Our inspection crews watch roofs, masts and stacks for whole shifts, but battery drones have to land several times an hour.
We need a four-rotor inspection drone with a camera, fed by cable from a portable ground power station.

1. Volume is 60 systems a year. A small workshop with plain machines must be able to build and repair them.
2. The drone works on 110 m of cable. The station pays out and takes in by itself at 1.5 m/s or more, and leaves no slack.
3. The supply is 220 V, 50 Hz, at 3300 W at most.
4. It stays up for an 8-hour shift.
5. It lifts 1.5 kg of sensors besides the camera. They hang on four M4 screws at 100 x 32 mm.
6. The camera looks straight down, 25 degrees up and 140 degrees to either side, and stays steady when the drone rocks.
7. If ground power fails, the drone can fly for another 100 seconds to land.
8. With the power off, the station holds a 600 N pull on the cable. The drone's end takes the same pull.
9. The station fits 600 x 450 x 450 mm, with everything that sticks out. Two people carry it, with up to 200 N at each carrying point.
10. The complete system weighs no more than 40 kg.
11. Ready to fly, the drone passes nose first through an 1100 mm gate.
12. It works outdoors in dew and showers. Driving rain is not required.
13. One emergency stop ends winding and takes the power off the cable. An insulation fault also takes the power off.
14. Parts and outside work cost no more than EUR 9,000 a system, with little spent on tooling.

# The design

**What the cable asks of both ends**

1. **Lift.** I allow 4.6 kg for the aircraft, above its 4 kg estimate. That is 45 N; sensors add 15 N. The cable weighs 2050 g / 113 m = 18 g/m, so 110 m hangs with 20 N. With 5 N of tension the rotors carry about 85 N. Control limits cable weight and tension together to 40 N, which makes 100 N in all. Four motors at 37 N peak give 148 N, or 1.5 times that.

2. **Voltage.** A laden hover takes about 2.05 kW, an estimate still to be tested. At 50 V that is 41 A; at 400 V it is 5.1 A before converter losses. In the same conductors the low voltage would lose 64 times as much heat, and thicker ones would eat the payload. I send 400 V up a 3.5 mm cable with aluminium cores and convert it to 50 V on board.

3. **Landing reserve.** A 44.4 V, 1.8 Ah battery holds 80 Wh. At 2.05 kW it lasts 140 s.

**Storing 110 m in a case two people can carry**

4. **Drum.** One layer on a 120 mm core needs about 284 turns, nearly a metre of width. Five layers fit a 200 mm drum: 55 turns each at a mean radius of 68 mm hold about 118 m. Four layers would hold only 92 m.

5. **Laying the turns.** A self-reversing screw of 10.5 mm lead is belted 3:1 from the drum, so the guide moves 3.5 mm a turn, one cable diameter. It needs no second motor. At 600 N the guide sheave loads its 11.9 mm rod with 995 N. Taken as simply supported over 228 mm, the rod sees 340 MPa. Normalised C45 would have no reserve, so it is hardened and tempered 42CrMo4.

6. **Drive.** Running tension is 30 N at most, which takes 2.2 N m at the top layer's 74.75 mm radius. A 1.27 N m servo through an 18:80 toothed belt gives 5.3 N m after losses. A belt also lets the aircraft draw cable out against the servo.

7. **Holding 600 N.** This makes 45 N m at the top layer. The servo's 1.3 N m brake gives 5.8 N m at the drum, and a brake eight times as strong would be heavy. A spring-applied 8 mm bolt therefore drops into slots in the drum's flange at 86 mm radius. It takes 522 N on an 11 mm lever, which bends it to about 114 MPa. The brake stops the drum first; a capacitor delays the bolt.

8. **Feeling the tension.** A sheave that turned the cable 90 degrees would put 850 N on its sensor at full pull. Mine turns it 22 degrees: 2 x 600 x sin 11 = 230 N, within a 30 kg load cell.

**A case that opens where the work is**

9. A folded box opens at one side, but there is equipment on the front, both sides and the lid. I use sawn edge profiles, corner blocks and six 2 mm panels. Each side panel comes off alone with six screws. The winch stands between two 10 mm cheeks on a 6 mm base plate and goes in as one unit. Four lashing eyes, sawn from 30 x 30 x 5 angle, are screwed to the top rails. On the bottom frame their straps would lie nearly flat, and a level pull at the outlet, 400 mm up, could tip the case. A strap at 45 degrees that holds 600 N alone takes 600 / cos 45 = 850 N and bends the angle to about 51 MPa.

10. Two 120 mm fans draw air through the case. A rubber wiper at the outlet strips water from the cable, and a hose takes it through the floor.

**An aircraft that carries its own cable**

11. **Arms.** Folding arms would add four joints. With fixed arms the width is 669 mm between the front rotors plus a 300 mm propeller, 969 mm, which passes the gate. A 12 x 1.5 mm tube of 7075 runs through each arm. Alone, it would see 37 N x 364 mm / 116 mm³ = 116 MPa at the root's rim. The glass-filled nylon shell round it gives the shape, and the motor leads run in the tube.

12. **Anchor.** A 7075 post between the two centre plates takes the pull, 11 mm behind the rotors' middle, so tension hardly tips the aircraft. Two crossed pins let the cable's end swing both ways. A slack loop goes on to the plug, which bears no pull.

13. **Camera.** Pan and tilt motors carry the camera box, and the roll motor sits inside it. An outer roll frame would need room under the neck. The price is that roll no longer corrects sideways rocking when the camera looks steeply down. That is too high for the brief, so this order can't stay (check 6).

**Where tooling pays**

14. The cost aim rules out moulds for pieces needed 60 times a year. Only the arms (240 a year) and corner caps (480) are moulded. It also rules out carbon for arms and centre plates.

**Making**
- Panels, plates, drum flanges, sensor bridge and gimbal yoke: laser-cut 5052 or 6061, bent where needed. Bend radii and hole distances follow from that.
- Frame: 6063 profile, sawn and tapped; corner blocks sawn from 6061 bar, lashing eyes from 6061 angle.
- Drum shaft, hubs, sheaves, outlet, propeller adapters: turned.
- Canopy, belly, arm roots, motor pods, legs, camera box: PA12 powder printing, painted.
- Bought: motors, propellers, servo, belts, reversing screw, slip ring, supplies, converter, battery, flight electronics, camera core, handles and switches.
- Two circuit boards: station controller and battery changeover.

**Wiring**
- The 400 V line runs through a contactor, the slip ring and the hollow drum shaft into the cable.
- Stop button, high-voltage switch, insulation monitor and controller lie in series with the contactor's coil. The stop button's other contact drops the servo's contactor.

**Assembly and service**
1. Build the drum with the slip ring's leads inside.
2. Fit the lock to one cheek, then stack drum, guide, servo and sensor between the cheeks. Add belts, slip ring and divider.
3. Screw the winch to the base plate and lower it between the posts into the bottom frame.
4. Add top frame, lid, front, back, caps and lashing eyes. Thread the cable's bare end down from the outlet, connect it to the drum and wind the cable in. The side panels go on last.
5. Bond and pin the arms. Fit changeover board and converter to the lower centre plate and the flight electronics to the upper one, then bolt the arms between the plates.
6. Fit battery, belly, gimbal, canopy and propellers. Pin and plug the cable.
7. In service, the battery lifts out once the canopy is off. With the canopy off, four screws reached from above also free the gimbal, once its lead is unplugged.

**Check against the brief**
1. Workshop: met, with laser-cut, moulded, printed, extruded and ground parts, circuit boards and coatings bought in. Volume: not shown; the hours that a system takes have to be added up for 60 a year.
2. Cable and speed: met. 110 m works from 113 m; 2.05 m/s on the bare core, more on outer layers. Whether the cable stays taut in gusts is to be tested.
3. Input: to be tested. Both supplies at full output would give 3.6 kW, above the limit, though a hover needs less. So the converter's output current is capped, at first at the 41 A of a laden hover, and peaks beyond it fall to the battery. With 2050 W there and 600 W from the auxiliary supply, losses may take 650 W before the inlet draws 3300 W. The measured losses set the final cap. The test must also show that the capped current carries a laden hover while the winch runs, or the landing reserve drains.
4. Eight hours: to be tested. Heat in the wound cable decides it, and a sensor in the core watches it.
5. Payload: screw pattern met; lift is 1.5 times the load by calculation. The sensors' mounting plate must be cut out round the converter bay and the anchor and left open under the belly's air slots, and the sensors must stay clear of the camera's swing and the cable's. The wind limit is to be flown.
6. Camera: angles met, with 90 down, 30 up and 160 each way. Steadiness is missed when looking steeply down. The roll motor must move out of the box to sit between pan and tilt; the yoke, its weight, the room above the ground and the clearance from the cable's swinging fork have to be worked out anew.
7. Reserve flight: 140 s by calculation from a full battery, to be tested. A laden hover takes the whole 41 A of the cap and leaves nothing to recharge the battery; at the 100 N that control allows, it drains it. Control must then ease the tension, and call the aircraft down before less than 57 Wh is left, which is 100 s at 2.05 kW.
8. 600 N: to be tested by a proof pull. The station weighs only 284 N and a snag gives no warning, so it is lashed down by its four eyes for that pull and on every flight. The straps run outward from the corners, at 30 to 45 degrees to the ground. At the drone's end, a level pull toward the tail acts 116 mm below the lower plate and would bend the 12 mm post to about 410 MPa, not far below the 500 MPa at which 7075 yields. Its pin joints and the plates must be worked out for this before release.
9. Station: met at 539 x 402 x 401 mm over button, display and lashing eyes, within 600 x 450 x 450 mm. Two people lift 284 / 2 = 142 N each, under 200 N. The handles are rated for 50 kg; the panels' flex under 200 N is to be tested.
10. Mass: met, with 40 kg allowed, at about 33 kg, 29 of it the station. With every cable and screw it may come nearer 35 kg.
11. Gate: met at 969 mm, within 1100 mm.
12. Showers: to be tested. The case is vented and drained, not sealed. The aircraft's hull has open air slots and needs the same test; a coating for its boards isn't in the model yet.
13. Stop and insulation fault: provided. The bolt's delay must be timed, since it must not arrive while the drum turns. How long the 47 kOhm bleed resistor takes to empty the converter's input capacitors, which keep the cable live, is still to be calculated.
14. Cost: not costed. Laser-cut sheet, sawn stock, bought drives and only two moulded parts serve it. Parts and outside work must be priced against the EUR 9,000 before release, and so must the tooling: two moulds and the die for the frame's profile.

The converter is my largest risk: 480 g for 3 kW peak is optimistic. A unit of about 1.1 kg would cut the thrust reserve to 1.4 and need a larger bay.

The model below still lacks the new gimbal order, which holds up its release.

design.py (build123d, millimetres) builds the pieces and their assembly, and ends with product, the parts list, where each made piece names the folder of its shop programs. Its other words: bodies: what moves as one, the first standing still; joins: how the copies of a body hold; joints: a tree, each at 0 in the pose drawn; stops: copies that meet at the end of a range; couples: gears, screws, belts and cables; cables: drawn only; order: each copy with the way it comes from, and how far; show: about six seconds of the product at work; yearly: how many are made in a year; spec: the ratings, loads, sizes and flows of such a product; drives: what moves each axis; tools: tool points with their payload; balances: it walks, flies, swims or balances; unit: two parts of one bought reducer or screw. Part 1 of 6:

FILE: design.py
"""Tethered inspection quadcopter, hovering over its ground power station."""

import math
from functools import cache

from build123d import *


# ---------------------------------------------------------------- station: case
WIDTH, DEPTH, HEIGHT = 500, 350, 400  # over corner caps and feet
CAP_T, CAP_LEG, CAP_CORNER, CAP_SINK, CAP_SINK_D, FOOT_T = 4, 38, 14, 1.5, 10.5, 4
CAP_FILLET = CAP_T / 2  # inside, between the three walls
SKIN_X, SKIN_Y, SKIN_LOW, SKIN_TOP = WIDTH / 2 - CAP_T, DEPTH / 2 - CAP_T, CAP_T + FOOT_T, HEIGHT - CAP_T
PANEL_T, PANEL_GAP, DRAFT = 2, 0.5, 0.6
EDGE_BREAK = 0.3  # on the panels' cut edges, on both faces; it is cut but not drawn
EDGE_BAND, EDGE_R = 8, 5  # what shows of an edge profile between two panels
EDGE_LEG, EDGE_WALL, EDGE_BOSS, EDGE_PORT, EDGE_VOID = 24, 4, 13, 9, (4.5, 4)
CUBE, CUBE_FLOOR, CUBE_SINK = 24, 6, 7.5  # corner block
PORT_THREAD, CUBE_THREAD = (4, 12), (5, 8.8)  # blind threads: size and depth
SEAL_D, SEAL_IN, SEAL_W, SEAL_DEEP = 3, 11, 3.2, 2  # the lid's sponge cord, which keeps drips off the electrics, and its groove
SEAL_GROOVE = [(SEAL_IN + s * SEAL_W / 2, PANEL_T + v) for s, v in ((-1, 0), (-1, SEAL_DEEP), (1, SEAL_DEEP), (1, 0))]
EDGE_HALF = [(EDGE_BAND, 0), (EDGE_BAND, PANEL_T), *SEAL_GROOVE, (EDGE_LEG, PANEL_T), (EDGE_LEG, PANEL_T + EDGE_WALL), (EDGE_BOSS, PANEL_T + EDGE_WALL), (EDGE_BOSS, EDGE_BOSS - 2)]
EDGE_OUTLINE = EDGE_HALF + [(v, u) for u, v in reversed(EDGE_HALF)]
SCREW_IN = 17  # panel screws, from the edge
LASH_LEG, LASH_T, LASH_L, LASH_PITCH, LASH_DROP, LASH_EYE = 30, 5, 44, 28, 16, (18, 12)  # lashing eyes: the angle, its screws, their height over the heel, and the hole's distance from the panel and size
LONG_SCREWS, CROSS_SCREWS = (-115, 0, 115), (-105, 0, 105)  # along the rails, for lid and side panels
CUBE_END = PANEL_T + CUBE
LONG_RAIL, CROSS_RAIL, POST = 2 * (SKIN_X - CUBE_END), 2 * (SKIN_Y - CUBE_END), SKIN_TOP - SKIN_LOW - 2 * CUBE_END
HANDLE_Z, HANDLE_OPEN, HANDLE_DEEP = 305, (171, 86), 20
HANDLE_RING = [(sx * x, sy * y) for x, y in ((34, 60), (102, 53)) for sx in (-1, 1) for sy in (-1, 1)] + [(-108, 0), (108, 0)]
BAIL_D, BAIL_HALF, BAIL_DROP, GRIP_D = 8, 76, 69, 16
BAIL_PIVOT = (HANDLE_OPEN[1] / 2 - BAIL_D / 2, 1.5 + GRIP_D / 2 - HANDLE_DEEP)
BREAKER_AT, BREAKER_OPEN, BREAKER_PLATE, BREAKER_LID = (121, 146), (98, 86), (148, 138), (124, 112)
BREAKER_SCREWS = [(x, y) for x in (-54, 54) for y in (-35, 35)]
LID_HINGE, LID_LUGS, RAIL_POSTS, RAIL_BACK = (62, 9), (-37, 37), (-41, 41), 62.5
FAN_AT, FAN_S, FAN_PITCH, FAN_BORE, FAN_FLANGE = [(-78, 309), (78, 309)], 120, 105, 115.6, 4
CASE_FAN = dict(side=FAN_S, deep=25, pitch=FAN_PITCH, bore=FAN_BORE, hub=42, flange=FAN_FLANGE, strut=3.4, screw=4.3)
GUARD_WIRE, GUARD_RISE = 2, 5
DISPLAY_AT, DISPLAY_FACE, DISPLAY_T, SCREEN, SCREEN_UP, DISPLAY_BACK = (0, 170), (192, 135), 8, (140, 82), 8, (160, 110, 28)
DISPLAY_SCREWS = [(x, y) for x in (-88, 88) for y in (-58, 58)]
RADIO_AT, EYE_THREAD, EYE_HOLE = (-165, 15), 16, 16.3
THROAT_D, MOUTH_R, MOUTH_TOP, MOUTH_D, FAIRLEAD_D, FAIRLEAD_T, FAIRLEAD_SCREW_R = 7, 25, 2, 62, 85, 6, 36.5  # the tether's bell mouth, sunk in the lid
SPOUT_D, SPOUT_Z, WIPER, WIPER_Z, WIPER_LIP, DRAIN_D, DRAIN_Z, DRAIN_AT = 28, (-31, -19), (12, 3.2, 2), -29, 10.2, 4, -23.5, (48, 110)
SPOUT_END_D, SPOUT_BEVEL = 18, 2.5  # the spout's end is bevelled to clear the sensing sheave
DRAIN_FLAT, DRAIN_FLAT_L, DRAIN_THREAD = 12.5, 17, (5, 6)  # the port for the hose's fitting, on a flat of the spout
FITTING_STUD, FITTING_HEX, FITTING_BODY, FITTING_COLLAR, FITTING_GRIP, FITTING_BORE = 4, (10, 4), (9.8, 14.5), (8, 16.7), 15, 2.5  # push-in fitting M5 for 4 mm tube
SOCKET_THREAD, SOCKET_HOLE, SOCKET_DEEP, DATA_Y = 12, 12.3, 14, -112
CONTROLS_Z, STOP_Y, BUTTON_Y, KNOB_Y, INLET_Y = 325, -62, -4, 44, 100  # left side
VENT_AT, VENT_GRID, VENT_SLOT, VENT_PITCH = (-68, 160), (3, 18), (40, 6), (46, 12)  # air inlet
AUX_AT, STUD_AT, STUD = (70, 146), [(-INLET_Y, 285), (125, 215)], (5, 12)  # auxiliary supply, and the side panels' earth studs

# ---------------------------------------------------------------- station: winch and electrics
BASE_T, BASE_HALF = 6, (232, 157)
BASE_LOW = SKIN_LOW + PANEL_T + EDGE_WALL
FLOOR = BASE_LOW + BASE_T
BASE_SCREW_X, BASE_SCREW_IN = (-170, 170), 19
CHEEK_X, CHEEK_T, CHEEK_Y, CHEEK_TOP, SEAT_DEEP, SEAT_PRESS, SEAT_LEAD, FLOAT = 114, 10, (-100, 155), 368, 8, 0.01, 0.5, 0.3
CHEEK_WINDOWS = [((-78, 25), (168, 300)), ((-35, 50), (46, 102)), ((-30, 120), (322, 352)), ((112, 139), (110, 304))]
ROLLER_WINDOW = (38, 17.5, 7)  # with its corners' radius; the guide's outer roller and the head of its screw run into it
CHEEK_SCREW_Y, CHEEK_THREAD, CHEEK_DOWEL_Y, DOWEL, DOWEL_DEEP, DOWEL_SLIP = (-80, 25, 135), (6, 12), (-55, 70), (6, 16), 12, 6.1
DRUM_Y, DRUM_Z = 70, 132
CORE_D, CORE_WALL, DRUM_W, FLANGE_D, FLANGE_T = 120, 3, 200, 190, 4
TETHER_D, TETHER_LENGTH, LAYERS = 3.5, 110000, 5
COIL_R = CORE_D / 2 + 3.3 * LAYERS
DOG_W, DOG_H, DOG_PLAY, DOG_SLOT, CORE_NIP = 20, 3.5, 0.2, 4.5, 0.2  # four dogs on each end of the core stand in the flange; the tie rods are shorter by the nip
TIE_D, TIE_L, TIE_THREAD, LEAD_IN_X, LEAD_SLOT_X, LEAD_SLOT, DRUM_VENT_R = 8, DRUM_W - CORE_NIP, (5, 10), -60, -64, (20, 6), 42
ENTRY_W, ENTRY_ARC, TAIL_R, TAIL_FOOT, CLAMP_ANGLE, CLAMP_REACH, JUNCTION_ANGLE, JUNCTION, JUNCTION_PITCH = 5, (138, 24), 71, 2, 108, 7, 68, (30, 14, 7), 22  # the tether's inner end
TIE_R = CORE_D / 2 - CORE_WALL - TIE_D / 2 - 0.1
HUB_D, HUB_PILOT, HUB_L, HUB_T, HUB_SCREW_R, SPACER_L, SPACER_D, SPACER_BORE = 60, 34, 28, 6, 23.5, 6, 26, 20.1
SHAFT_D, SHAFT_BAR, SHAFT_BORE, SHAFT_END_D, SHAFT_FROM, SHAFT_STEP, SHAFT_TO = 20, 22, 8, 15, -193, -157, 121
SHOULDER_X = DRUM_W / 2 + FLANGE_T - HUB_L
KEY_W, KEY_L, KEY_SUNK, KEYWAY, KEY_X = 6, 20, 3.5, 2.8, (-142, -90, 90)  # DIN 6885
DRUM_BEARING, GUIDE_BEARING = (20, 42, 12), (10, 26, 8)  # 6004 and 6000
HTD5 = dict(pitch=5, belt=15, back=1.17, land=0.57, groove=(3.25, 3.05, 2.16, 1.48), face=17, rim=1.5, hub=8, tooth=((0.58, 1.94), (1.07, 1.6), (1.44, 0.97), (1.8, 0)))
HTD3 = dict(pitch=3, belt=9, back=0.8, land=0.38, groove=(2, 1.84, 1.28, 0.88), face=10.3, rim=1.2, hub=7.5, tooth=((0.35, 1.15), (0.65, 0.94), (0.88, 0.55), (1.1, 0)))
DRIVE_TEETH, GUIDE_TEETH = (80, 18, 110), (24, 72, 130)  # pulley on the drum, other pulley, belt
DRIVE_PULLEY_X, FLAT_DEEP, FLAT_W = -(CHEEK_X + SEAT_DEEP + SPACER_L), 0.8, 6  # set screws bear on flats
FLAT_X = SHAFT_STEP - HTD3["hub"] / 2
SERVO_S, SERVO_L, SERVO_PITCH, SERVO_PILOT, SERVO_SHAFT, SERVO_SLIDE = 60, 155, 49.5, 50, (14, 30), 4  # 60 mm servo flange
SCREW_D, SCREW_LEAD, SCREW_TURNS, GROOVE_W, GROOVE_DEEP = 16, 10.5, 18.5, 3, 2.5
GUIDE_TRAVEL, CRANK_HEX = 97, (8, 12)
ROD_D, ROD_PLAY, ROD_SEAT, RISE = 12, 0.1, 3, 22  # the tether leaves the guide RISE degrees off upright
ROD_BELOW, ROD_ABOVE, ROD_FLOAT = 55, 23, 1  # from the screw: the upper rod leads the carriage, the lower one carries the sheave and stands in slots
ROD_SPAN = ROD_BELOW + ROD_ABOVE
ROD_L, ROD_THREAD = 2 * (CHEEK_X + ROD_SEAT), (6, 12)
CARRIAGE_W, CARRIAGE_T, CARRIAGE_TAIL, CARRIAGE_TOP, FORK_GAP, FORK_DEEP, FORK_R, SCREW_BORE = 30, 32, 43, 91, 15.6, 40, 6, 17
KEEPER_D, KEEPER_R = 4, 36.5  # the pin that keeps a slack tether in the sheave's groove
PAWL_D, PAWL_BUSH, PAWL_PRESS, PAWL_COVER_T, PAWL_THREAD, PAWL_SCREWS = 12, (15, 9), 0.1, 4, (4, 7.5), [(x, y) for x in (-9, 9) for y in (67, 85)]
PAWL_SINK_D = 9  # countersinks for ISO 10642 M4
SHEAVE_D, SHEAVE_ROOT, SHEAVE_RIM, SHEAVE_HUB, SHEAVE_BOSS, SHEAVE_LIP, SHEAVE_SOLE = 66, 50, 14, 15, 20, 1.5, 3
SHEAVE_R = (SHEAVE_ROOT + TETHER_D) / 2
ROLLER_D, ROLLER_ROOT, ROLLER_W, ROLLER_HUB, ROLLER_X, ROLLER_UP = 33, 28, 7, (9, 8), 16.7, 42  # two pairs take the tether's slant of up to 30 degrees
CARRIAGE_HEAD = SHEAVE_R - ROLLER_HUB[1] / 2 - PAWL_COVER_T
BRACKET_LEG, BRACKET_T, BRACKET_L, BRACKET_HOLE = 30, 4, 50, 18
BRIDGE_T, BRIDGE_R, BRIDGE_Y, BRIDGE_BAND, BRIDGE_EAR, BRIDGE_TONGUE, BRIDGE_SCREW_Y, TONGUE_BELOW = 6, 9, -83, 46, 32, 80, -62, 62
CELL_S, CELL_PAD, CELL_X, CELL_FIXED, CELL_FREE = 13, 1.5, (-99, -19), (-94, -79), (-39, -24)
ANGLE_LEG, ANGLE_T, ANGLE_L, ANGLE_X = 50, 5, 24, -8
AXLE_L, AXLE_HEAD, AXLE_THREAD = SHEAVE_HUB / 2 + 0.4 - ANGLE_X, (18, 3), (6, 9)
LOCK_R, LOCK_SLOTS, LOCK_ARC, LOCK_ANGLE = 86, 12, 17, -60  # slots 34 long, so that the bolt finds one as soon as the brake slips
LOCK_D, LOCK_BORE, LOCK_TRAVEL, LOCK_SCREWS, LOCK_KNOB_Z, LOCK_KNOB_ANGLE = 8, 8.2, 11, (-21, 21), 33, -40
STAY_BELOW, STAY_D, STAY_THREAD, SLIP_X, SLIP_HUB = 74, 10, (5, 12), -179, 16
STAY_L = SLIP_HUB - SLIP_X - CHEEK_X - CHEEK_T
STAY_SINK = (11, 3)  # the drum's terminal passes over the head of the stay's screw
DIVIDER_T, DIVIDER_GAP, DIVIDER_Z, DIVIDER_SCREWS = 4, 8, (30, 365), [(-90, 96), (105, 42), (-88, 345), (140, 352)]
DIVIDER_X = CHEEK_X + CHEEK_T + DIVIDER_GAP
DIVIDER_FACE = DIVIDER_X + DIVIDER_T
SUPPLY_AT, SUPPLY_SIZE, SUPPLY_HOLES = (66, 199), (178, 278, 63.5), [(x, y) for x in (-60, 60) for y in (-118, 118)]
CONTACTOR_AT, MONITOR_AT, LUGS = (-60, 148), (-60, 76), (-27, 27)
FILTER_AT, RESISTOR_AT, SENSOR_AT, SHUNT_AT, SERVO_CONTACTOR_AT, LINE_Z = (-197, 116), (180, -70), (150, -122), (-172, -20), (-168, -92), 54
EARTH_AT, MONITOR_EARTH_AT = (-215, 20), (205, -30)
BOARD_T, STANDOFF_L, STANDOFF_D = 1.6, 8, 4.2
CONTROLLER_AT, CONTROLLER, CONTROLLER_HOLES = (-63, 259), (70, 140), [(x, y) for x in (-30, 30) for y in (-65, 65)]
CONTROLLER_PLUGS = {name: (x, 16 * k - 48) for x, names in ((-28, ("supply", "lock", "servo", "cell", "stop", "button", "knob")), (28, ("contactor", "fan 1", "fan 2", "display", "monitor", "current", "radio"))) for k, name in enumerate(names)}
CONTROLLER_PLUGS["coil"] = (-8, 62)

# ---------------------------------------------------------------- aircraft: x to its left wing, nose toward -y, z = 0 at the arms' tips
HOVER, YAW = 1950, 22
ARM_R, ARM_ANGLES, DROOP, ARM_LEVEL = 450, (222, 318, 49, 131), 5, 410
ANCHOR_Y = 30  # near the middle of the four rotors
HULL = [(34, -130), (69.5, -58), (69.5, 80), (42, 181)]  # half the plan
HULL_LEVELS, SPLIT, WALL = [(-14, 14), (0, 3), (28, 0), (52, 3.5), (58, 14)], 28, 2  # height, inset
DOME = [(54, 53, 102, 0), (66, 41, 77, 2), (80, 27, 47, 4), (88, 17, 28, 5), (92, 9, 14, 5), (93, 4, 6, 5)]  # height, half width, half length, middle
BAY = [(-39, [(38, 32), (38, 118), (34, 126)]), (0, [(46, 14), (46, 116), (36, 132)])]  # converter bay
PLATE_T, LOWER_Z, UPPER_Z, UPPER_END = 3, 6, 47, 71
LOWER_TOP, UPPER_TOP = LOWER_Z + PLATE_T, UPPER_Z + PLATE_T
ROOT_X, ROOT_W, ARM_BOLT, FLARE, SPIGOT = (47, 84), 30, (67, 10.5), 70, 26
BOLT_ROOM = [(7.8, 3.9), (7, 4.3)]  # in the canopy, stepped round the chamfered heads of the arms' bolts
ROOT_PEGS, PEG_D, PEG_H, PEG_HOLE, ARM_SLEEVE = (58, 78), 4, 2.5, 4.2, (4.2, 6)  # pegs set the arm, sleeves take the bolts' preload
ARM_SPAN, ARM_ROOT_SECTION, ARM_TIP_SECTION = (86, 391), (40, 46), (17, 15)  # along the spar; tip 15 high round it
ARM_WALL, ARM_FILLET, ARM_SEAT = 2, 1.5, 20
ARM_PLAY, ARM_OPENING, RIM_LAND = 0.6, (FLARE - 4, 125), 1  # where an arm leaves the body
SPAR_D, SPAR_WALL, SPAR_END, GLUE = 12, 1.5, 417, 0.2
SPAR_PIN, SPAR_PIN_IN = (3, 6), (6, 12)  # a pin near each end of the spar sets the rotor upright
POD_D, POD_LOW, POD_FLOOR, POD_RIM, POD_BORE, POD_NOSE, POD_NECK = 70, -12, -4, 9, 61, 32, 21
LEG = [(-12, 3, 27, 14), (-34, 22, 25, 13), (-58, 39, 22, 12), (-100, 59, 15, 9), (-140, 70, 9, 6.5), (-172, 75, 6, 5)]  # height, outward, half length, half width
LEG_SCREW, LEG_PAD = 21, 6
MOTOR_D, MOTOR_H, MOTOR_HOLE_R, BELL_HOLE_R, BELL_PILOT = 57, 26, 12.5, 13.5, 12
STATOR_TOP, MOTOR_SLEEVE, SLEEVE_FLANGE, SLEEVE_PRESS = MOTOR_H - 6, (3.2, 5, 4.5), (8, 0.8), 0.1  # the motor's screws tighten on pressed-in sleeves, not on the nylon
ADAPTER_D, ADAPTER_H, ADAPTER_FOOT, ADAPTER_BORE = 18, 35, (34, 3), 18
PROP_D, PROP_HUB, PROP_T, PROP_SCREW, PROP_PILOT, PROP_CAP = 300, 22, 12, 6, 4, (19, 5)
PROP_THREAD, PILOT_H, PILOT_PLAY = (3, 9.5), 4, 0.04
BLADE = [(8, 12, 30, 7), (26, 25, 29, 4.5), (52, 46, 24, 3.6), (98, 31, 13, 2.4), (PROP_D / 2, 11, 8, 1.2)]  # radius, chord, angle, thickness
PROP_Z = POD_FLOOR + MOTOR_H + ADAPTER_H
BELLY_SCREWS, CANOPY_SCREWS = [(-54, 8), (54, 8), (-30, 162), (30, 162)], [(-54, 8), (54, 8), (0, -108), (-14, 65)]
CONVERTER, CONVERTER_LUGS, SOCKET_Y = ((-31, 31), (38, 122), (-35, LOWER_Z - 1.5)), [(-14, 33), (14, 33), (-36, 98), (36, 98)], 60
PAD_T, STRAP_W, STRAP_T = 2, 20, 1
BATTERY = ((-37, 37), (73, 173), (LOWER_TOP + PAD_T, 51))  # unplugs and lifts out when the canopy is off
BATTERY_PLUG, BATTERY_PLUG_Z, PLUG_NOTCH = (9, 9, 14), 40, (30, 13)
STACK_PITCH, STACK_H, DECK, DECK_T, LEAD_R, HEAT_PAD, PLUG_S, PLUG_LOW = 30.5, 20.5, 40, 1.5, 34, (24, 40, 1), 8, 3
HULL_FAN = dict(side=40, deep=10, pitch=32, bore=38, hub=18, flange=5, strut=2, screw=3.4)  # under the upper plate, over the gimbal
COMPASS_Y, AIR_RADIO_Y, SIGNAL_X, DRIVER_HOLE = -114, 46.5, 36, 7
AIR_RADIO, COAX_D, COAX_SOCKET, COAX_X, COAX_Z = (28, 22, 9), 1.1, (3, 2), 40, (-8, UPPER_TOP + 4)
ANTENNA, ANTENNA_AT, ANTENNA_Z = (8, 40, 0.8), (49, 56), HULL_LEVELS[0][0] + WALL  # on the nylon floor each side of the bay, with no metal toward the station
PAYLOAD_POSTS, PAYLOAD_POST, PAYLOAD_SOCKET_Y = [(x, y) for x in (-50, 50) for y in (-10, 22)], (4, 7.1, 25), 150  # four M4 at 100 x 32 under the belly
CHANGEOVER_Y, CHANGEOVER, CHANGEOVER_HOLES = -26, (48, 78), [(x, y) for x in (-20, 20) for y in (-34.5, 34.5)]
CHANGEOVER_PLUGS = {"converter": (-15, 17.5), "battery": (15, 17.5), "drives": (0, -LEAD_R - CHANGEOVER_Y), "payload": (-7, -33), "sense": (7, -33)}
CORE_PITCH, TERMINAL_H, CONVERTER_LEAD_Y, BUSH_D = 13.4, 10, 56.5, 10  # the heavy leads run in pairs, plus toward the nose
DRIVES_PITCH, PLUG_BUSH_D = 17, 14  # the drives' plugs pass through these bushes
POST_D, POST_STEM, POST_THREAD, PIN_Z, PIN_BORE, EYE_END = 16, 12, (5, 12), -55, 6.1, 7  # tether anchor
LINK_L, JAW_W, JAW_GAP, JAW_DEEP, JAW_ROOT = 55, 19, POST_STEM + 0.4, 10.5, 17  # the link swings sideways and carries the fork below the gimbal's sweep
SHANK_D, SHANK_END, BUFFER_D, BUFFER_Z = 9, -34, 16, (-38, -26)
POST_LOW = PIN_Z - EYE_END
GIMBAL_Y, CAMERA_Z = -72, -84
NECK_D, NECK_Z, NECK_FLOOR, NECK_WALL, NECK_BORE, DAMPER_R, DAMPER_D = 74, (-27, -6), 3, 3, 10, 29, 8
PAN_MOTOR, ROLL_MOTOR, MOTOR_BORE = (40, 22, 15), (35, 15, 11), 7  # diameter, height, radius of the screws
YOKE_T, YOKE_W, YOKE_TOP, YOKE_SIDE, YOKE_BACK, YOKE_CUT, YOKE_SLOT = 3, 26, 56, 38, 50, 25, (17, 5)
PAN_FACE = NECK_Z[1] - NECK_FLOOR - PAN_MOTOR[1]
CAMERA, CAMERA_WALL, CAMERA_R, CAMERA_BOSS = (98, 66, 68), 2.5, 4, 3
LENS_RING, LENS_GLASS, FINDER, FINDER_AT = 58, 26, (16, 7, 20), (37, 26)
COVER_SCREWS = [(y, z) for y in (-28, 28) for z in (-29, 29)]
TILT_D, TILT_FLOOR, TILT_WALL, TILT_EDGE, TILT_DEEP = 44, 3, 1.5, 2, PAN_MOTOR[1] + CAMERA_BOSS - 0.8
TILT_FACE = CAMERA[0] / 2 + CAMERA_BOSS
YOKE_X = TILT_FACE + PAN_MOTOR[1] + TILT_FLOOR
CRADLE_T, CORE_S, CRADLE_H, CRADLE_TIP, CORE_SCREW_Y = 1.5, 32, 32, -4, 1
ROLL_FACE = CAMERA[1] / 2 - CAMERA_WALL - ROLL_MOTOR[1]

PITCH = {3: 0.5, 4: 0.7, 5: 0.8, 6: 1}  # ISO metric coarse
CLEAR = {3: 3.4, 4: 4.5, 5: 5.5, 6: 6.6}
X, Y, Z = Vector(1, 0, 0), Vector(0, 1, 0), Vector(0, 0, 1)
CUT = Mode.SUBTRACT


# ---------------------------------------------------------------- features
def sin(angle):
    return math.sin(math.radians(angle))


def cos(angle):
    return math.cos(math.radians(angle))


def ring(r, count, start=0):
    return [(r * cos(start + 360 * k / count), r * sin(start + 360 * k / count)) for k in range(count)]


def square(pitch):
    return [(x, y) for x in (-pitch / 2, pitch / 2) for y in (-pitch / 2, pitch / 2)]


def about(centre, points):
    return [(centre[0] + u, centre[1] + v) for u, v in points]


def level(points, z):
    return [(x, y, z) for x, y in points]


def seat(point, out=Z, x=None):
    """A place whose z points out of a face."""
    return Plane(origin=Vector(point), x_dir=x, z_dir=out).location


def block(x, y, z, mode=Mode.ADD):
    with Locations((x[0], y[0], z[0])):
        Box(x[1] - x[0], y[1] - y[0], z[1] - z[0], align=Align.MIN, mode=mode)


def bosses(points, d, height, out=Z):
    with Locations(*[seat(p, out) for p in points]):
        Cylinder(d / 2, height, align=(Align.CENTER, Align.CENTER, Align.MIN))


def holes(points, d, depth, out=Z):
    with Locations(*[seat(p, out) for p in points]):
        Cylinder(d / 2, depth, align=(Align.CENTER, Align.CENTER, Align.MAX), mode=CUT)


def tapped(points, m, depth, out=Z):
    """Blind threads; the core hole runs three pitches deeper."""
    holes(points, m, depth, out)
    holes(points, m - PITCH[m], depth + 3 * PITCH[m], out)


def circles(points, d):
    with Locations(*points):
        Circle(d / 2, mode=CUT)


def arc_slot(r, start, arc, width):
    SlotArc(Edge.make_circle(r, start_angle=start, end_angle=start + arc), width, mode=CUT)


def outline(points, plane=Plane.XY):
    return plane * Face(Wire.make_polygon([(u, v, 0) for u, v in points]))


def turned(points):
    """Adds the solid of revolution through (radius, z)."""
    revolve(outline(points, Plane.XZ), Axis.Z)


def bent_strip(points, t, r, plane):
    """The section of a bent sheet: points run along its inner face, with the metal on their right."""
    with BuildSketch(plane) as section:
        with BuildLine():
            FilletPolyline(*points, radius=r)
            offset(amount=t, side=Side.RIGHT)
        make_face()
    return section.sketch


def belt_centres(form, teeth):
    """The distance between the axes at which the belt is taut."""
    r1, r2, c = teeth[0] * form["pitch"] / math.tau, teeth[1] * form["pitch"] / math.tau, 100
    for _ in range(20):
        a = math.asin((r1 - r2) / c)
        c = (form["pitch"] * teeth[2] - r1 * (math.pi + 2 * a) - r2 * (math.pi - 2 * a)) / (2 * math.cos(a))
    return c


def spar_z(x):
    return (ARM_LEVEL - x) * sin(DROOP) / cos(DROOP)


DRUM_AT = (DRUM_Y, DRUM_Z)
SERVO_AT = (DRUM_Y, DRUM_Z + belt_centres(HTD5, DRIVE_TEETH))
SCREW_AT = (DRUM_Y - belt_centres(HTD3, GUIDE_TEETH), DRUM_Z)
ROD_AT = (SCREW_AT[0] - ROD_BELOW * sin(RISE), SCREW_AT[1] - ROD_BELOW * cos(RISE))
UPPER_ROD_AT = (SCREW_AT[0] + ROD_ABOVE * sin(RISE), SCREW_AT[1] + ROD_ABOVE * cos(RISE))
RODS = [ROD_AT, UPPER_ROD_AT]
SENSE_AT = (-SHEAVE_R, (SHEAVE_R * (2 - cos(RISE)) - ROD_AT[0] * cos(RISE) + ROD_AT[1] * sin(RISE)) / sin(RISE))
TONGUE_AT = (SENSE_AT[0] + SHEAVE_R * cos(RISE) - TONGUE_BELOW * sin(RISE), SENSE_AT[1] - SHEAVE_R * sin(RISE) - TONGUE_BELOW * cos(RISE))  # where the tether passes the bridge
LOCK_AT = (DRUM_Y + LOCK_R * cos(LOCK_ANGLE), DRUM_Z + LOCK_R * sin(LOCK_ANGLE))
STAY_AT = (DRUM_Y, DRUM_Z - STAY_BELOW)
BRIDGE_SCREWS = [(BRIDGE_SCREW_Y, SENSE_AT[1] + dz) for dz in (-13, 13)]
BRIDGE_KNEE = TONGUE_AT[1] + (TONGUE_AT[0] - BRIDGE_Y) * sin(RISE) / cos(RISE)
BRIDGE_TOE = (TONGUE_AT[0] - ROLLER_HUB[1] / 2 * cos(RISE), TONGUE_AT[1] + ROLLER_HUB[1] / 2 * sin(RISE))
UPHILL = Vector(0, sin(RISE), cos(RISE))
BRACKET = seat((0, *BRIDGE_TOE), -X, X.cross(UPHILL))
BRACKET_FEET, BRACKET_ROLLERS = [(BRACKET_HOLE, 0, s * ROLLER_X) for s in (-1, 1)], [(0, BRACKET_HOLE, s * ROLLER_X) for s in (-1, 1)]
TONGUE_HOLES = [(BRACKET * Pos(p)).position for p in BRACKET_FEET]
GUIDE_ROLLERS = [(s * ROLLER_X, ROLLER_UP) for s in (-1, 1)]
CLAMP, JUNCTION_PLACE = [Rot(0, 0, angle) * Pos(TAIL_R, 0, FLANGE_T) for angle in (CLAMP_ANGLE, JUNCTION_ANGLE)]
TAIL_SCREWS = [tuple(p.position)[:2] for p in (CLAMP, *[JUNCTION_PLACE * Pos(0, s * JUNCTION_PITCH / 2) for s in (-1, 1)])]
FAIRLEAD_SCREWS = ring(FAIRLEAD_SCREW_R, 4, 45)
DRAIN_PORT = (0, DRAIN_FLAT, DRAIN_Z)
ANGLE_Y = BRIDGE_Y + CELL_S + 2 * CELL_PAD
CHEEK_MID = CHEEK_X + CHEEK_T / 2
BASE_SCREWS = [(x, s * (SKIN_Y - BASE_SCREW_IN)) for x in BASE_SCREW_X for s in (-1, 1)]
BASE_M4 = about(FILTER_AT, [(u, 0) for u in LUGS]) + [p for centre in (RESISTOR_AT, SENSOR_AT, SHUNT_AT, SERVO_CONTACTOR_AT) for p in about(centre, [(0, v) for v in LUGS])]
DIVIDER_M4 = [p for centre in (CONTACTOR_AT, MONITOR_AT) for p in about(centre, [(0, v) for v in LUGS])]
LOCK_M4 = about(LOCK_AT, [(u, 0) for u in LOCK_SCREWS])
SCREW_ROWS = (SKIN_LOW + SCREW_IN, SKIN_TOP - SCREW_IN)
LASH_SCREWS = [(x + dx, SCREW_ROWS[1]) for x in BASE_SCREW_X for dx in (-LASH_PITCH / 2, LASH_PITCH / 2)]
SIDE_SCREWS = [(y, z) for y in CROSS_SCREWS for z in SCREW_ROWS]
LID_SCREWS = [p for s in (-1, 1) for x, y in zip(LONG_SCREWS, CROSS_SCREWS) for p in ((x, s * (SKIN_Y - SCREW_IN)), (s * (SKIN_X - SCREW_IN), y))]
LOWER_BUSHES = [(CHANGEOVER_PLUGS["converter"][0], CONVERTER_LEAD_Y + s * CORE_PITCH / 2) for s in (-1, 1)]
UPPER_BUSHES = [(s * SIGNAL_X, GIMBAL_Y) for s in (-1, 1)]
STACK_PLUGS = [Rot(0, 0, a) * Pos(LEAD_R, 0) * Rot(0, 0, 180) for a in ARM_ANGLES] + [Pos(s * DRIVES_PITCH / 2, -LEAD_R) * Rot(0, 0, 90) for s in (-1, 1)]  # x points into the socket
PLUG_BUSHES = [tuple(plug.position)[:2] for plug in STACK_PLUGS]
HULL_FAN_SCREWS = about((0, GIMBAL_Y), ring(HULL_FAN["pitch"] * cos(45), 2))
PEG_HOLES = [(r * cos(a), r * sin(a)) for a in ARM_ANGLES for r in ROOT_PEGS]
BATTERY_SOCKET = Pos(CHANGEOVER_PLUGS["battery"][0], BATTERY[1][0], BATTERY_PLUG_Z)
ARM_BOLTS = [(ARM_BOLT[0] * cos(a) - v * sin(a), ARM_BOLT[0] * sin(a) + v * cos(a)) for a in ARM_ANGLES for v in (-ARM_BOLT[1], ARM_BOLT[1])]
DAMPERS = about((0, GIMBAL_Y), ring(DAMPER_R, 4, 45))
PAN_HOLES, ROLL_HOLES = ring(PAN_MOTOR[2], 3, 270), ring(ROLL_MOTOR[2], 3, 270)
SPAR_WAY = Vector(cos(DROOP), 0, -sin(DROOP))
DROOPED = Pos(0, 0, spar_z(0)) * Rot(0, DROOP, 0)  # x runs along the spar
SPAR_L = (SPAR_END - ROOT_X[0]) / cos(DROOP)
SPAR = seat((ROOT_X[0], 0, spar_z(ROOT_X[0])), SPAR_WAY, Y.cross(SPAR_WAY))  # x points downward
SPAR_HOLES = [(SPAR_D / 2, 0, z) for z in (SPAR_PIN_IN[0], round(SPAR_L) - SPAR_PIN_IN[1])]
SPAR_PINS = [SPAR * seat(p, X) * Pos(0, 0, -SPAR_WALL) for p in SPAR_HOLES]


# ---------------------------------------------------------------- standard parts
@cache
def make_cap_screw(m, length):  # ISO 4762
    head = {3: 5.5, 4: 7}[m]
    with BuildPart() as screw:
        turned([(0, -length), (0.38 * m, -length), (m / 2, 0.12 * m - length), (m / 2, 0), (head / 2, 0), (head / 2, 0.9 * m), (head / 2 - 0.1 * m, m), (0, m)])
        with BuildSketch(Plane.XY.offset(m)):
            RegularPolygon({3: 2.5, 4: 3}[m] / 2, 6, major_radius=False)
        extrude(amount=-0.55 * m, mode=CUT)
    return screw.part


@cache
def make_button_screw(m, length):  # ISO 7380
    head, high = {3: 5.7, 4: 7.6, 5: 9.5, 6: 10.5}[m] / 2, 0.55 * m
    with BuildPart() as screw:
        turned([(0, -length), (0.38 * m, -length), (m / 2, 0.12 * m - length), (m / 2, 0), (head, 0), (head, 0.15 * high), (0.85 * head, 0.55 * high), (0.45 * head, high), (0, high)])
        with BuildSketch(Plane.XY.offset(high)):
            RegularPolygon({3: 2, 4: 2.5, 5: 3, 6: 4}[m] / 2, 6, major_radius=False)
        extrude(amount=-0.6 * high, mode=CUT)
    return screw.part


def make_countersunk_screw():  # ISO 10642 M4 x 10
    with BuildPart() as screw:
        turned([(0, -10), (1.6, -10), (2, -9.6), (2, -2.48), (4.48, 0), (0, 0)])
        with BuildSketch():
            RegularPolygon(1.25, 6, major_radius=False)
        extrude(amount=-1.5, mode=CUT)
    return screw.part


def make_tapping_screw():  # 2.9 x 9.5, pan head
    with BuildPart() as screw:
        turned([(0, -9.5), (0.3, -9.5), (1.45, -7.2), (1.45, 0), (2.75, 0), (2.75, 1.4), (1.8, 2.4), (0, 2.4)])
        with Locations((0, 0, 2.4)):
            Box(2.8, 0.7, 2.4, mode=CUT)
            Box(0.7, 2.8, 2.4, mode=CUT)
    return screw.part


PIVOT_D = 6  # shoulder diameter, h8
PIVOT_L = 20  # shoulder length, +0.25 / 0
PIVOT_M = 5  # thread, major diameter
PIVOT_PITCH = 0.8  # thread pitch
PIVOT_B = 9.5  # thread length below the shoulder, neck included
PIVOT_NECK = 3.86  # neck diameter between thread and shoulder
PIVOT_NECKW = 2.4  # neck length, without thread
PIVOT_RELIEF = 2  # grinding relief under the head, where the shoulder doesn't guide
PIVOT_HEAD = 10  # head diameter
PIVOT_K = 4.5  # head height
PIVOT_HEX = 3  # hexagon socket, across flats
PIVOT_SOCKET = 2.4  # socket depth


def make_pivot_screw():
    down = (Align.CENTER, Align.CENTER, Align.MAX)
    with BuildPart() as screw:
        with Locations((0, 0, PIVOT_L + PIVOT_K)):
            Cylinder(PIVOT_HEAD / 2, PIVOT_K, align=down)
        chamfer(screw.edges().group_by(Axis.Z)[-1], 0.04 * PIVOT_HEAD)
        with BuildSketch(Plane.XY.offset(PIVOT_L + PIVOT_K)):
            RegularPolygon(PIVOT_HEX / 2, 6, major_radius=False)
        extrude(amount=-PIVOT_SOCKET, mode=Mode.SUBTRACT)
        with Locations((0, 0, PIVOT_L)):
            Cylinder(0.47 * PIVOT_D, PIVOT_RELIEF, align=down)
        with Locations((0, 0, PIVOT_L - PIVOT_RELIEF)):
            Cylinder(PIVOT_D / 2, PIVOT_L - PIVOT_RELIEF, align=down)  # the ground shoulder
        chamfer(screw.edges().group_by(Axis.Z)[0], 0.03 * PIVOT_D)
        Cylinder(PIVOT_NECK / 2, PIVOT_NECKW, align=down)
        with Locations((0, 0, -PIVOT_NECKW)):
            Cylinder(PIVOT_M / 2, PIVOT_B - PIVOT_NECKW, align=down)  # the thread, at its major diameter
        chamfer(screw.edges().group_by(Axis.Z)[0], 0.6 * PIVOT_PITCH)
    return screw.part


def make_washer():  # ISO 7089 M5
    return make_sleeve(5.3, 10, 0, 1)


def make_set_screw():  # ISO 4026 M4 x 5
    with BuildPart() as screw:
        turned([(0, -5), (1.55, -5), (2, -4.5), (2, 0), (0, 0)])
        with BuildSketch():
            RegularPolygon(1, 6, major_radius=False)
        extrude(amount=-2, mode=CUT)
    return screw.part


@cache
def make_lock_nut(m):  # ISO 10511
    flats, body, high = {4: (7, 3.2, 5), 5: (8, 4.7, 6.2)}[m]
    with BuildPart() as nut:
        with BuildSketch():
            RegularPolygon(flats / 2, 6, major_radius=False)
        extrude(amount=body)
        bosses([(0, 0, 0)], flats - 0.5, high)
        holes([(0, 0, high)], m, high)
    return nut.part


@cache
def make_sleeve(bore, outside, low, high):
    """Bearing rings, inserts, standoffs and spacers."""
    with BuildPart() as sleeve:
        turned([(bore / 2, low), (outside / 2, low), (outside / 2, high), (bore / 2, high)])
    return sleeve.part


def make_earth_stud():  # flush self-clinching stud M5 x 12
    with BuildPart() as stud:
        bosses([(0, 0, 0)], *STUD)
        chamfer(stud.edges().sort_by(Axis.Z)[-1], 0.6)
    return stud.part


def make_snap_bush(d):  # for walls up to 3.2
    r = d / 2
    with BuildPart() as bush:
        turned([(r - 1, 1), (r - 1, -4.3), (r - 0.3, -4.3), (r + 0.4, -3.3), (r - 0.05, -3.3), (r - 0.05, 0), (r + 1, 0), (r + 1, 1)])
        with Locations(Rot(0, 0, 45), Rot(0, 0, -45)):
            Box(2 * d, 2.5, 5, align=(Align.CENTER, Align.CENTER, Align.MAX), mode=CUT)
    return bush.part


def make_dowel():  # ISO 2338 6 x 16
    with BuildPart() as pin:
        bosses([(0, 0, 0)], *DOWEL)
        chamfer(pin.edges().filter_by(GeomType.CIRCLE), 0.6)
    return pin.part


def make_key():
    with BuildPart() as key:
        with BuildSketch():
            SlotOverall(KEY_L, KEY_W)
        extrude(amount=KEY_W)
    return key.part


def make_panel_nut(thread, flats, high):
    with BuildPart() as nut:
        with BuildSketch():
            RegularPolygon(flats / 2, 6, major_radius=False)
            Circle(thread / 2, mode=CUT)
        extrude(amount=high)
    return nut.part


# ---------------------------------------------------------------- case
def edge_section():
    """An edge profile, measured inward from the corner of the two outer faces; the panels lie in its rebates."""
    with BuildSketch() as section:
        Polygon((0, 0), *EDGE_OUTLINE, align=None)
        fillet(section.vertices().sort_by_distance((0, 0, 0))[0], EDGE_R)
        circles([(EDGE_PORT, EDGE_PORT)], 4 - PITCH[4])
        circles([(EDGE_VOID[0], EDGE_VOID[0])], EDGE_VOID[1])
    return section.sketch


def edge_profile(length, screws=()):
    with BuildPart() as profile:
        extrude(edge_section(), amount=length / 2, both=True)
        for leg, inward in ((X, Y), (Y, X)) if screws else ():
            holes([leg * SCREW_IN + inward * PANEL_T + Z * z for z in screws], 4, EDGE_WALL, -inward)
        for s in (-1, 1):
            holes([(EDGE_PORT, EDGE_PORT, s * length / 2)], *PORT_THREAD, s * Z)
    return profile.part


def make_long_rail():
    with BuildPart() as rail:
        add(edge_profile(LONG_RAIL, LONG_SCREWS))
        for leg, inward in ((X, Y), (Y, X)):
            holes([leg * BASE_SCREW_IN + inward * PANEL_T + Z * z for z in BASE_SCREW_X], CLEAR[5], EDGE_WALL, -inward)
        holes([Y * SCREW_IN + X * PANEL_T + Z * x for x, _ in LASH_SCREWS], 5, EDGE_WALL, -X)  # for the lashing eyes, on the top rails
    return rail.part


def make_cross_rail():
    return edge_profile(CROSS_RAIL, CROSS_SCREWS)


def seal_cord(length):
    with BuildPart() as cord:
        with Locations((SEAL_IN, PANEL_T + SEAL_DEEP - SEAL_D / 2)):
            Cylinder(SEAL_D / 2, length)
    return cord.part


def make_corner_post():
    return edge_profile(POST)


def make_corner_block():
    with BuildPart() as cube:
        block(*[(PANEL_T, CUBE_END)] * 3)
        for way in (X, Y, Z):
            across = Vector(1, 1, 1) - way
            holes([way * PANEL_T + across * EDGE_PORT], CUBE_SINK, CUBE - CUBE_FLOOR, -way)
            holes([way * PANEL_T + across * EDGE_PORT], CLEAR[4], CUBE, -way)
            tapped([way * PANEL_T + across * SCREW_IN], *CUBE_THREAD, -way)
    return cube.part


def rounded_corner(leg):
    with BuildPart() as cube:
        block(*[(-CAP_T, leg)] * 3)
        fillet([e for e in cube.edges() if sorted(e.center())[1] < 1 - CAP_T], EDGE_R)
    return cube.part


def make_corner_cap():
    with BuildPart() as cap:
        add(rounded_corner(CAP_LEG))
        chamfer([e for e in cap.edges() if sorted(e.center())[1] > CAP_LEG - 1], CAP_CORNER)
        plan = [(-CAP_LEG, -CAP_LEG), (CAP_LEG, -CAP_LEG), (CAP_LEG, CAP_LEG - CAP_CORNER), (CAP_LEG - CAP_CORNER, CAP_LEG), (-CAP_LEG, CAP_LEG)]
        extrude(outline(plan, Plane.XY.offset(-CAP_T)), amount=CAP_LEG + CAP_T, taper=DRAFT, mode=Mode.INTERSECT)
        loft([Plane((CAP_LEG, CAP_LEG, z)) * Face.make_rect(*[2 * (CAP_LEG + z * sin(DRAFT))] * 2) for z in (0, CAP_LEG)], mode=CUT)
        fillet(cap.edges().sort_by_distance((0, 0, 0))[:3], CAP_FILLET)
        for way in (X, Y, Z):
            at = (Vector(1, 1, 1) - way) * SCREW_IN - way * CAP_T
            holes([at], CLEAR[5], CAP_T, -way)
            holes([at], CAP_SINK_D, CAP_SINK, -way)
    return cap.part


def make_foot_pad():
    with BuildPart() as pad:
        with BuildSketch():
            Polygon((1, 1), (CAP_LEG, 1), (CAP_LEG, CAP_LEG - CAP_CORNER), (CAP_LEG - CAP_CORNER, CAP_LEG), (1, CAP_LEG), align=None)
            fillet(vertices(), 3)
            circles([(SCREW_IN, SCREW_IN)], 12)
        extrude(amount=FOOT_T)
    return pad.part


def make_lashing_eye():
    """One leg of the angle lies on the panel, the other takes the strap's hook."""
    half = LASH_L / 2
    with BuildPart() as eye:
        block((-half, half), (-LASH_DROP, LASH_T - LASH_DROP), (0, LASH_LEG))
        fillet(eye.edges().filter_by(Axis.Y).group_by(Axis.Z)[-1], 10)
        block((-half, half), (-LASH_DROP, LASH_LEG - LASH_DROP), (0, LASH_T))
        holes([(s * LASH_PITCH / 2, 0, LASH_T) for s in (-1, 1)], CLEAR[5], LASH_T)
        holes([(0, -LASH_DROP, LASH_EYE[0])], LASH_EYE[1], LASH_T, -Y)
    return eye.part


def panel_blank(half, low, high):
    """A panel as seen from outside, between the skin's corners, with the holes for the frame."""
    edge = EDGE_BAND + PANEL_GAP
    with BuildSketch() as blank:
        with Locations((0, (low + high) / 2)):
            RectangleRounded(2 * (half - edge), high - low - 2 * edge, 2)
        circles([(x, y) for x in (SCREW_IN - half, half - SCREW_IN) for y in (low + SCREW_IN, high - SCREW_IN)], CLEAR[5])
    return blank.sketch


def side_blank(stud):
    """A side panel clears the corner caps, so that it comes off alone with its own six screws"""
    edge, leg, knee = EDGE_BAND + PANEL_GAP, CAP_LEG + PANEL_GAP, CAP_LEG - CAP_CORNER + PANEL_GAP
    notch = [(leg, edge), (leg, knee), (knee, leg), (edge, leg)]
    with BuildSketch() as blank:
        Polygon(*mirrored([(SKIN_Y - u, SKIN_LOW + v) for u, v in notch] + [(SKIN_Y - u, SKIN_TOP - v) for u, v in reversed(notch)]), align=None)
        fillet(vertices(), 2)
        circles(SIDE_SCREWS, CLEAR[4])
        circles([stud], STUD[0])
    return blank.sketch


def broad_panel(breaker):
    with BuildPart() as panel:
        with BuildSketch():
            add(panel_blank(SKIN_X, SKIN_LOW, SKIN_TOP))
            circles([(0, z) for z in SCREW_ROWS], CLEAR[4])
            with Locations((0, HANDLE_Z)):
                RectangleRounded(*HANDLE_OPEN, 5, mode=CUT)
            circles(about((0, HANDLE_Z), HANDLE_RING) + LASH_SCREWS, CLEAR[5])
            if breaker:
                with Locations(BREAKER_AT):
                    RectangleRounded(*BREAKER_OPEN, 2, mode=CUT)
                circles(about(BREAKER_AT, BREAKER_SCREWS), CLEAR[4])
        extrude(amount=-PANEL_T)
    return panel.part


def make_front_panel():
    return broad_panel(True)


def make_back_panel():
    return broad_panel(False)


def make_fan_panel():
    with BuildPart() as panel:
        with BuildSketch():
            add(side_blank(STUD_AT[1]))
            circles(FAN_AT, FAN_BORE)
            circles([p for fan in FAN_AT for p in about(fan, square(FAN_PITCH))] + about(DISPLAY_AT, DISPLAY_SCREWS), CLEAR[4])
            with Locations(DISPLAY_AT):
                RectangleRounded(DISPLAY_BACK[0] + 2, DISPLAY_BACK[1] + 2, 2, mode=CUT)
        extrude(amount=-PANEL_T)
    return panel.part


def make_control_panel():
    with BuildPart() as panel:
        with BuildSketch():
            add(side_blank(STUD_AT[0]))
            for y, d in ((STOP_Y, 22.3), (BUTTON_Y, 22.2), (KNOB_Y, 7.3), (KNOB_Y - POT_TAB_Y, 3), (INLET_Y, 28.3), (DATA_Y, SOCKET_HOLE)):
                circles([(-y, CONTROLS_Z)], d)
            circles(about(AUX_AT, [(v, u) for u, v in AUX_HOLES]), CLEAR[4])
            with Locations(VENT_AT):
                with GridLocations(*VENT_PITCH, *VENT_GRID):
                    SlotOverall(*VENT_SLOT, mode=CUT)
        extrude(amount=-PANEL_T)
    return panel.part


def make_top_panel():
    with BuildPart() as panel:
        with BuildSketch():
            add(panel_blank(SKIN_X, -SKIN_Y, SKIN_Y))
            circles(LID_SCREWS + FAIRLEAD_SCREWS, CLEAR[4])
            circles([RADIO_AT], EYE_HOLE)
            circles([(0, 0)], MOUTH_D + 0.4)
        extrude(amount=-PANEL_T)
    return panel.part


def make_bottom_panel():
    with BuildPart() as panel:
        with BuildSketch():
            add(panel_blank(SKIN_X, -SKIN_Y, SKIN_Y))
            circles(BASE_SCREWS, CLEAR[5])
            circles(square(200) + [(DRAIN_AT[0], -DRAIN_AT[1])], 6)  # drains; the last takes the fairlead's hose
        extrude(amount=-PANEL_T)
    return panel.part


def make_fairlead():
    """The tether leaves in any direction over a radius of seven diameters. A wiper in the spout strips its water, which runs off through a hose."""
    throat, spout, (low, shoulder), under = THROAT_D / 2, SPOUT_D / 2, SPOUT_Z, -PANEL_T - FAIRLEAD_T
    lip, waist = (throat + MOUTH_R, MOUTH_TOP), (throat, MOUTH_TOP - MOUTH_R)
    with BuildPart() as fairlead:
        with BuildSketch(Plane.XZ):
            with BuildLine():
                Polyline(lip, (MOUTH_D / 2 - 1, MOUTH_TOP), (MOUTH_D / 2, MOUTH_TOP - 1), (MOUTH_D / 2, -PANEL_T), (FAIRLEAD_D / 2, -PANEL_T), (FAIRLEAD_D / 2, under), (spout + under - shoulder, under),
                         (spout, shoulder), (spout, low + SPOUT_BEVEL), (SPOUT_END_D / 2, low), (throat, low), waist)
                RadiusArc(waist, lip, MOUTH_R)
            make_face()
        revolve(axis=Axis.Z)
        holes([(0, 0, low)], WIPER_LIP, WIPER_Z - low, -Z)
        holes([(0, 0, WIPER_Z)], WIPER[0], WIPER[2], -Z)
        block((-MOUTH_D / 2, MOUTH_D / 2), (DRAIN_FLAT, MOUTH_D / 2), (low, low + DRAIN_FLAT_L), CUT)
        holes([DRAIN_PORT], *DRAIN_THREAD, Y)
        holes([DRAIN_PORT], DRAIN_THREAD[0] - PITCH[DRAIN_THREAD[0]], DRAIN_FLAT, Y)
        holes(level(FAIRLEAD_SCREWS, -PANEL_T), 4, FAIRLEAD_T)
    return fairlead.part


def make_drain_fitting():
    with BuildPart() as fitting:
        with BuildSketch():
            RegularPolygon(FITTING_HEX[0] / 2, 6, major_radius=False)
        extrude(amount=FITTING_HEX[1])
        bosses([(0, 0, 0)], DRAIN_THREAD[0], FITTING_STUD, -Z)
        bosses([(0, 0, 0)], *FITTING_BODY)
        bosses([(0, 0, 0)], *FITTING_COLLAR)  # the release collar is one with the body
        holes([(0, 0, FITTING_COLLAR[1])], DRAIN_D + 0.2, FITTING_GRIP)
        holes([(0, 0, FITTING_COLLAR[1])], FITTING_BORE, FITTING_COLLAR[1] + FITTING_STUD)
    return fitting.part


def make_tether_wiper():
    outside, bore, t = WIPER
    return make_sleeve(bore, outside, 0, t)


def make_filter_mat():
    with BuildPart() as mat:
        with BuildSketch():
            RectangleRounded(VENT_GRID[0] * VENT_PITCH[0] + 10, VENT_GRID[1] * VENT_PITCH[1] + 10, 5)
        extrude(amount=-5)
    return mat.part

# ---------------------------------------------------------------- bought fittings of the case; z points out of the panel
def make_handle_dish():
    w, h = HANDLE_OPEN
    with BuildPart() as dish:
        with BuildSketch():
            RectangleRounded(230, 132, 12)
        extrude(amount=-1.5)
        with BuildSketch():
            RectangleRounded(w + 3, h + 3, 6.5)
        extrude(amount=-HANDLE_DEEP)
        with BuildSketch():
            RectangleRounded(w, h, 5)
        extrude(amount=1.5 - HANDLE_DEEP, mode=CUT)
        bosses(level(HANDLE_RING, 0), 9, 7, -Z)
        holes(level(HANDLE_RING, 0), 5, 7)
        block((4.3 - BAIL_HALF + 8, BAIL_HALF - 12.3), (BAIL_PIVOT[0] - 7, h / 2), (1.5 - HANDLE_DEEP, -3))  # spring cover
        for s in (-1, 1):
            holes([(s * BAIL_HALF, *BAIL_PIVOT)], BAIL_D + 0.1, 26, s * X)
    return dish.part


def make_handle_bail():
    y, z = BAIL_PIVOT
    half = [(BAIL_HALF - 25.8, y, z), (BAIL_HALF, y, z), (BAIL_HALF, y - BAIL_DROP, z)]
    with BuildPart() as bail:
        with BuildLine() as wire:
            FilletPolyline(*half, *[(-x, y, z) for x, y, z in reversed(half)], radius=9)
        with BuildSketch(Plane(origin=half[0], z_dir=X)):
            Circle(BAIL_D / 2 - 0.02)
        sweep(path=wire.line)
        bosses([(10 - BAIL_HALF, y - BAIL_DROP, z)], GRIP_D - 0.04, 2 * BAIL_HALF - 20, X)
    return bail.part


def make_breaker_frame():
    with BuildPart() as frame:
        with BuildSketch():
            with Locations((0, 5)):
                RectangleRounded(*BREAKER_PLATE, 4)
        extrude(amount=4)
        with BuildSketch():
            RectangleRounded(118, 103, 5)
        extrude(amount=8)
        block((-27.2, 27.2), (-22.7, 22.7), (0, 8), CUT)  # three modules
        for x in LID_LUGS:
            for s in (-1, 1):
                block((x + s * 8.2 - 2, x + s * 8.2 + 2), (LID_HINGE[0] - 3.5, LID_HINGE[0] + 3.5), (4, LID_HINGE[1] + 3))
            bosses([(x - 8, *LID_HINGE)], 3, 16, X)
        bosses([(x, 0, 0) for x in RAIL_POSTS], 12, RAIL_BACK, -Z)
        holes([(x, 0, -RAIL_BACK) for x in RAIL_POSTS], 4, 9, -Z)
        holes(level(BREAKER_SCREWS, 0), 4, 7, -Z)
    return frame.part


def make_breaker_lid():
    w, h = BREAKER_LID
    with BuildPart() as lid:
        with BuildSketch(Plane.XY.offset(4)):
            RectangleRounded(w, h, 7)
        extrude(amount=22)
        fillet(lid.edges().group_by(Axis.Z)[-1], 4)
        with BuildSketch(Plane.XY.offset(4)):
            RectangleRounded(w - 5, h - 5, 4.5)
        extrude(amount=19.5, mode=CUT)
        for x in LID_LUGS:
            block((x - 6, x + 6), (h / 2 - 1, LID_HINGE[0]), (LID_HINGE[1] - 3, LID_HINGE[1] + 4.5))
            bosses([(x - 6, *LID_HINGE)], 9, 12, X)
            holes([(x - 6, *LID_HINGE)], 3.1, 12, -X)
    return lid.part


def make_breaker_catch():
    with BuildPart() as catch:
        block((-11, 11), (-BREAKER_LID[1] / 2 - 7, -BREAKER_LID[1] / 2), (8, 22))
        fillet(catch.edges().filter_by(Axis.Z).group_by(Axis.Y)[0], 4)
    return catch.part


def make_breaker_cap():
    with BuildPart() as cap:
        turned([(0, 0), (4.5, 0), (4.5, 1.5), (3, 3), (0, 3)])
    return cap.part


def make_din_rail():  # EN 60715, 35 x 7.5
    half = [(13.5, -1), (13.5, 5.5), (17.5, 5.5), (17.5, 6.5), (12.5, 6.5), (12.5, 0)]
    with BuildPart() as rail:
        extrude(outline(half + [(-y, z) for y, z in reversed(half)], Plane.YZ), amount=48, both=True)
        holes([(x, 0, 0) for x in RAIL_POSTS], CLEAR[4], 1)
    return rail.part


def make_breaker():
    with BuildPart() as breaker:
        block((-27, 27), (-41, 41), (2 - RAIL_BACK, -12))
        block((-27, 27), (-22.5, 22.5), (-12, 12))
        block((-27, 27), (-17.55, 17.55), (5.45 - RAIL_BACK, 6.5 - RAIL_BACK), CUT)  # slides onto the rail
        block((-27, 27), (-14.5, 14.5), (-RAIL_BACK, 6.5 - RAIL_BACK), CUT)
    return breaker.part


def make_breaker_toggle():
    with BuildPart() as toggle:
        for x in (-18, 0, 18):
            block((x - 6, x + 6), (-14, 2), (12, 18))
        block((-26, 26), (-4, 2), (16, 21))
    return toggle.part


def make_fan_frame(side, deep, pitch, bore, hub, flange, strut, screw):
    with BuildPart() as frame:
        with BuildSketch(Plane.XY, Plane.XY.offset(deep - flange)):
            RectangleRounded(side, side, 0.4 * (side - pitch))
        extrude(amount=flange)
        bosses([(0, 0, 0)], side - 0.4, deep)
        holes([(0, 0, deep)], bore, deep)
        bosses([(0, 0, 0)], hub, strut)
        with Locations((0, 0, strut / 2)):
            Box(bore + 1, strut + 1, strut)
            Box(strut + 1, bore + 1, strut)
        holes(level(square(pitch), deep), screw, deep)
    return frame.part
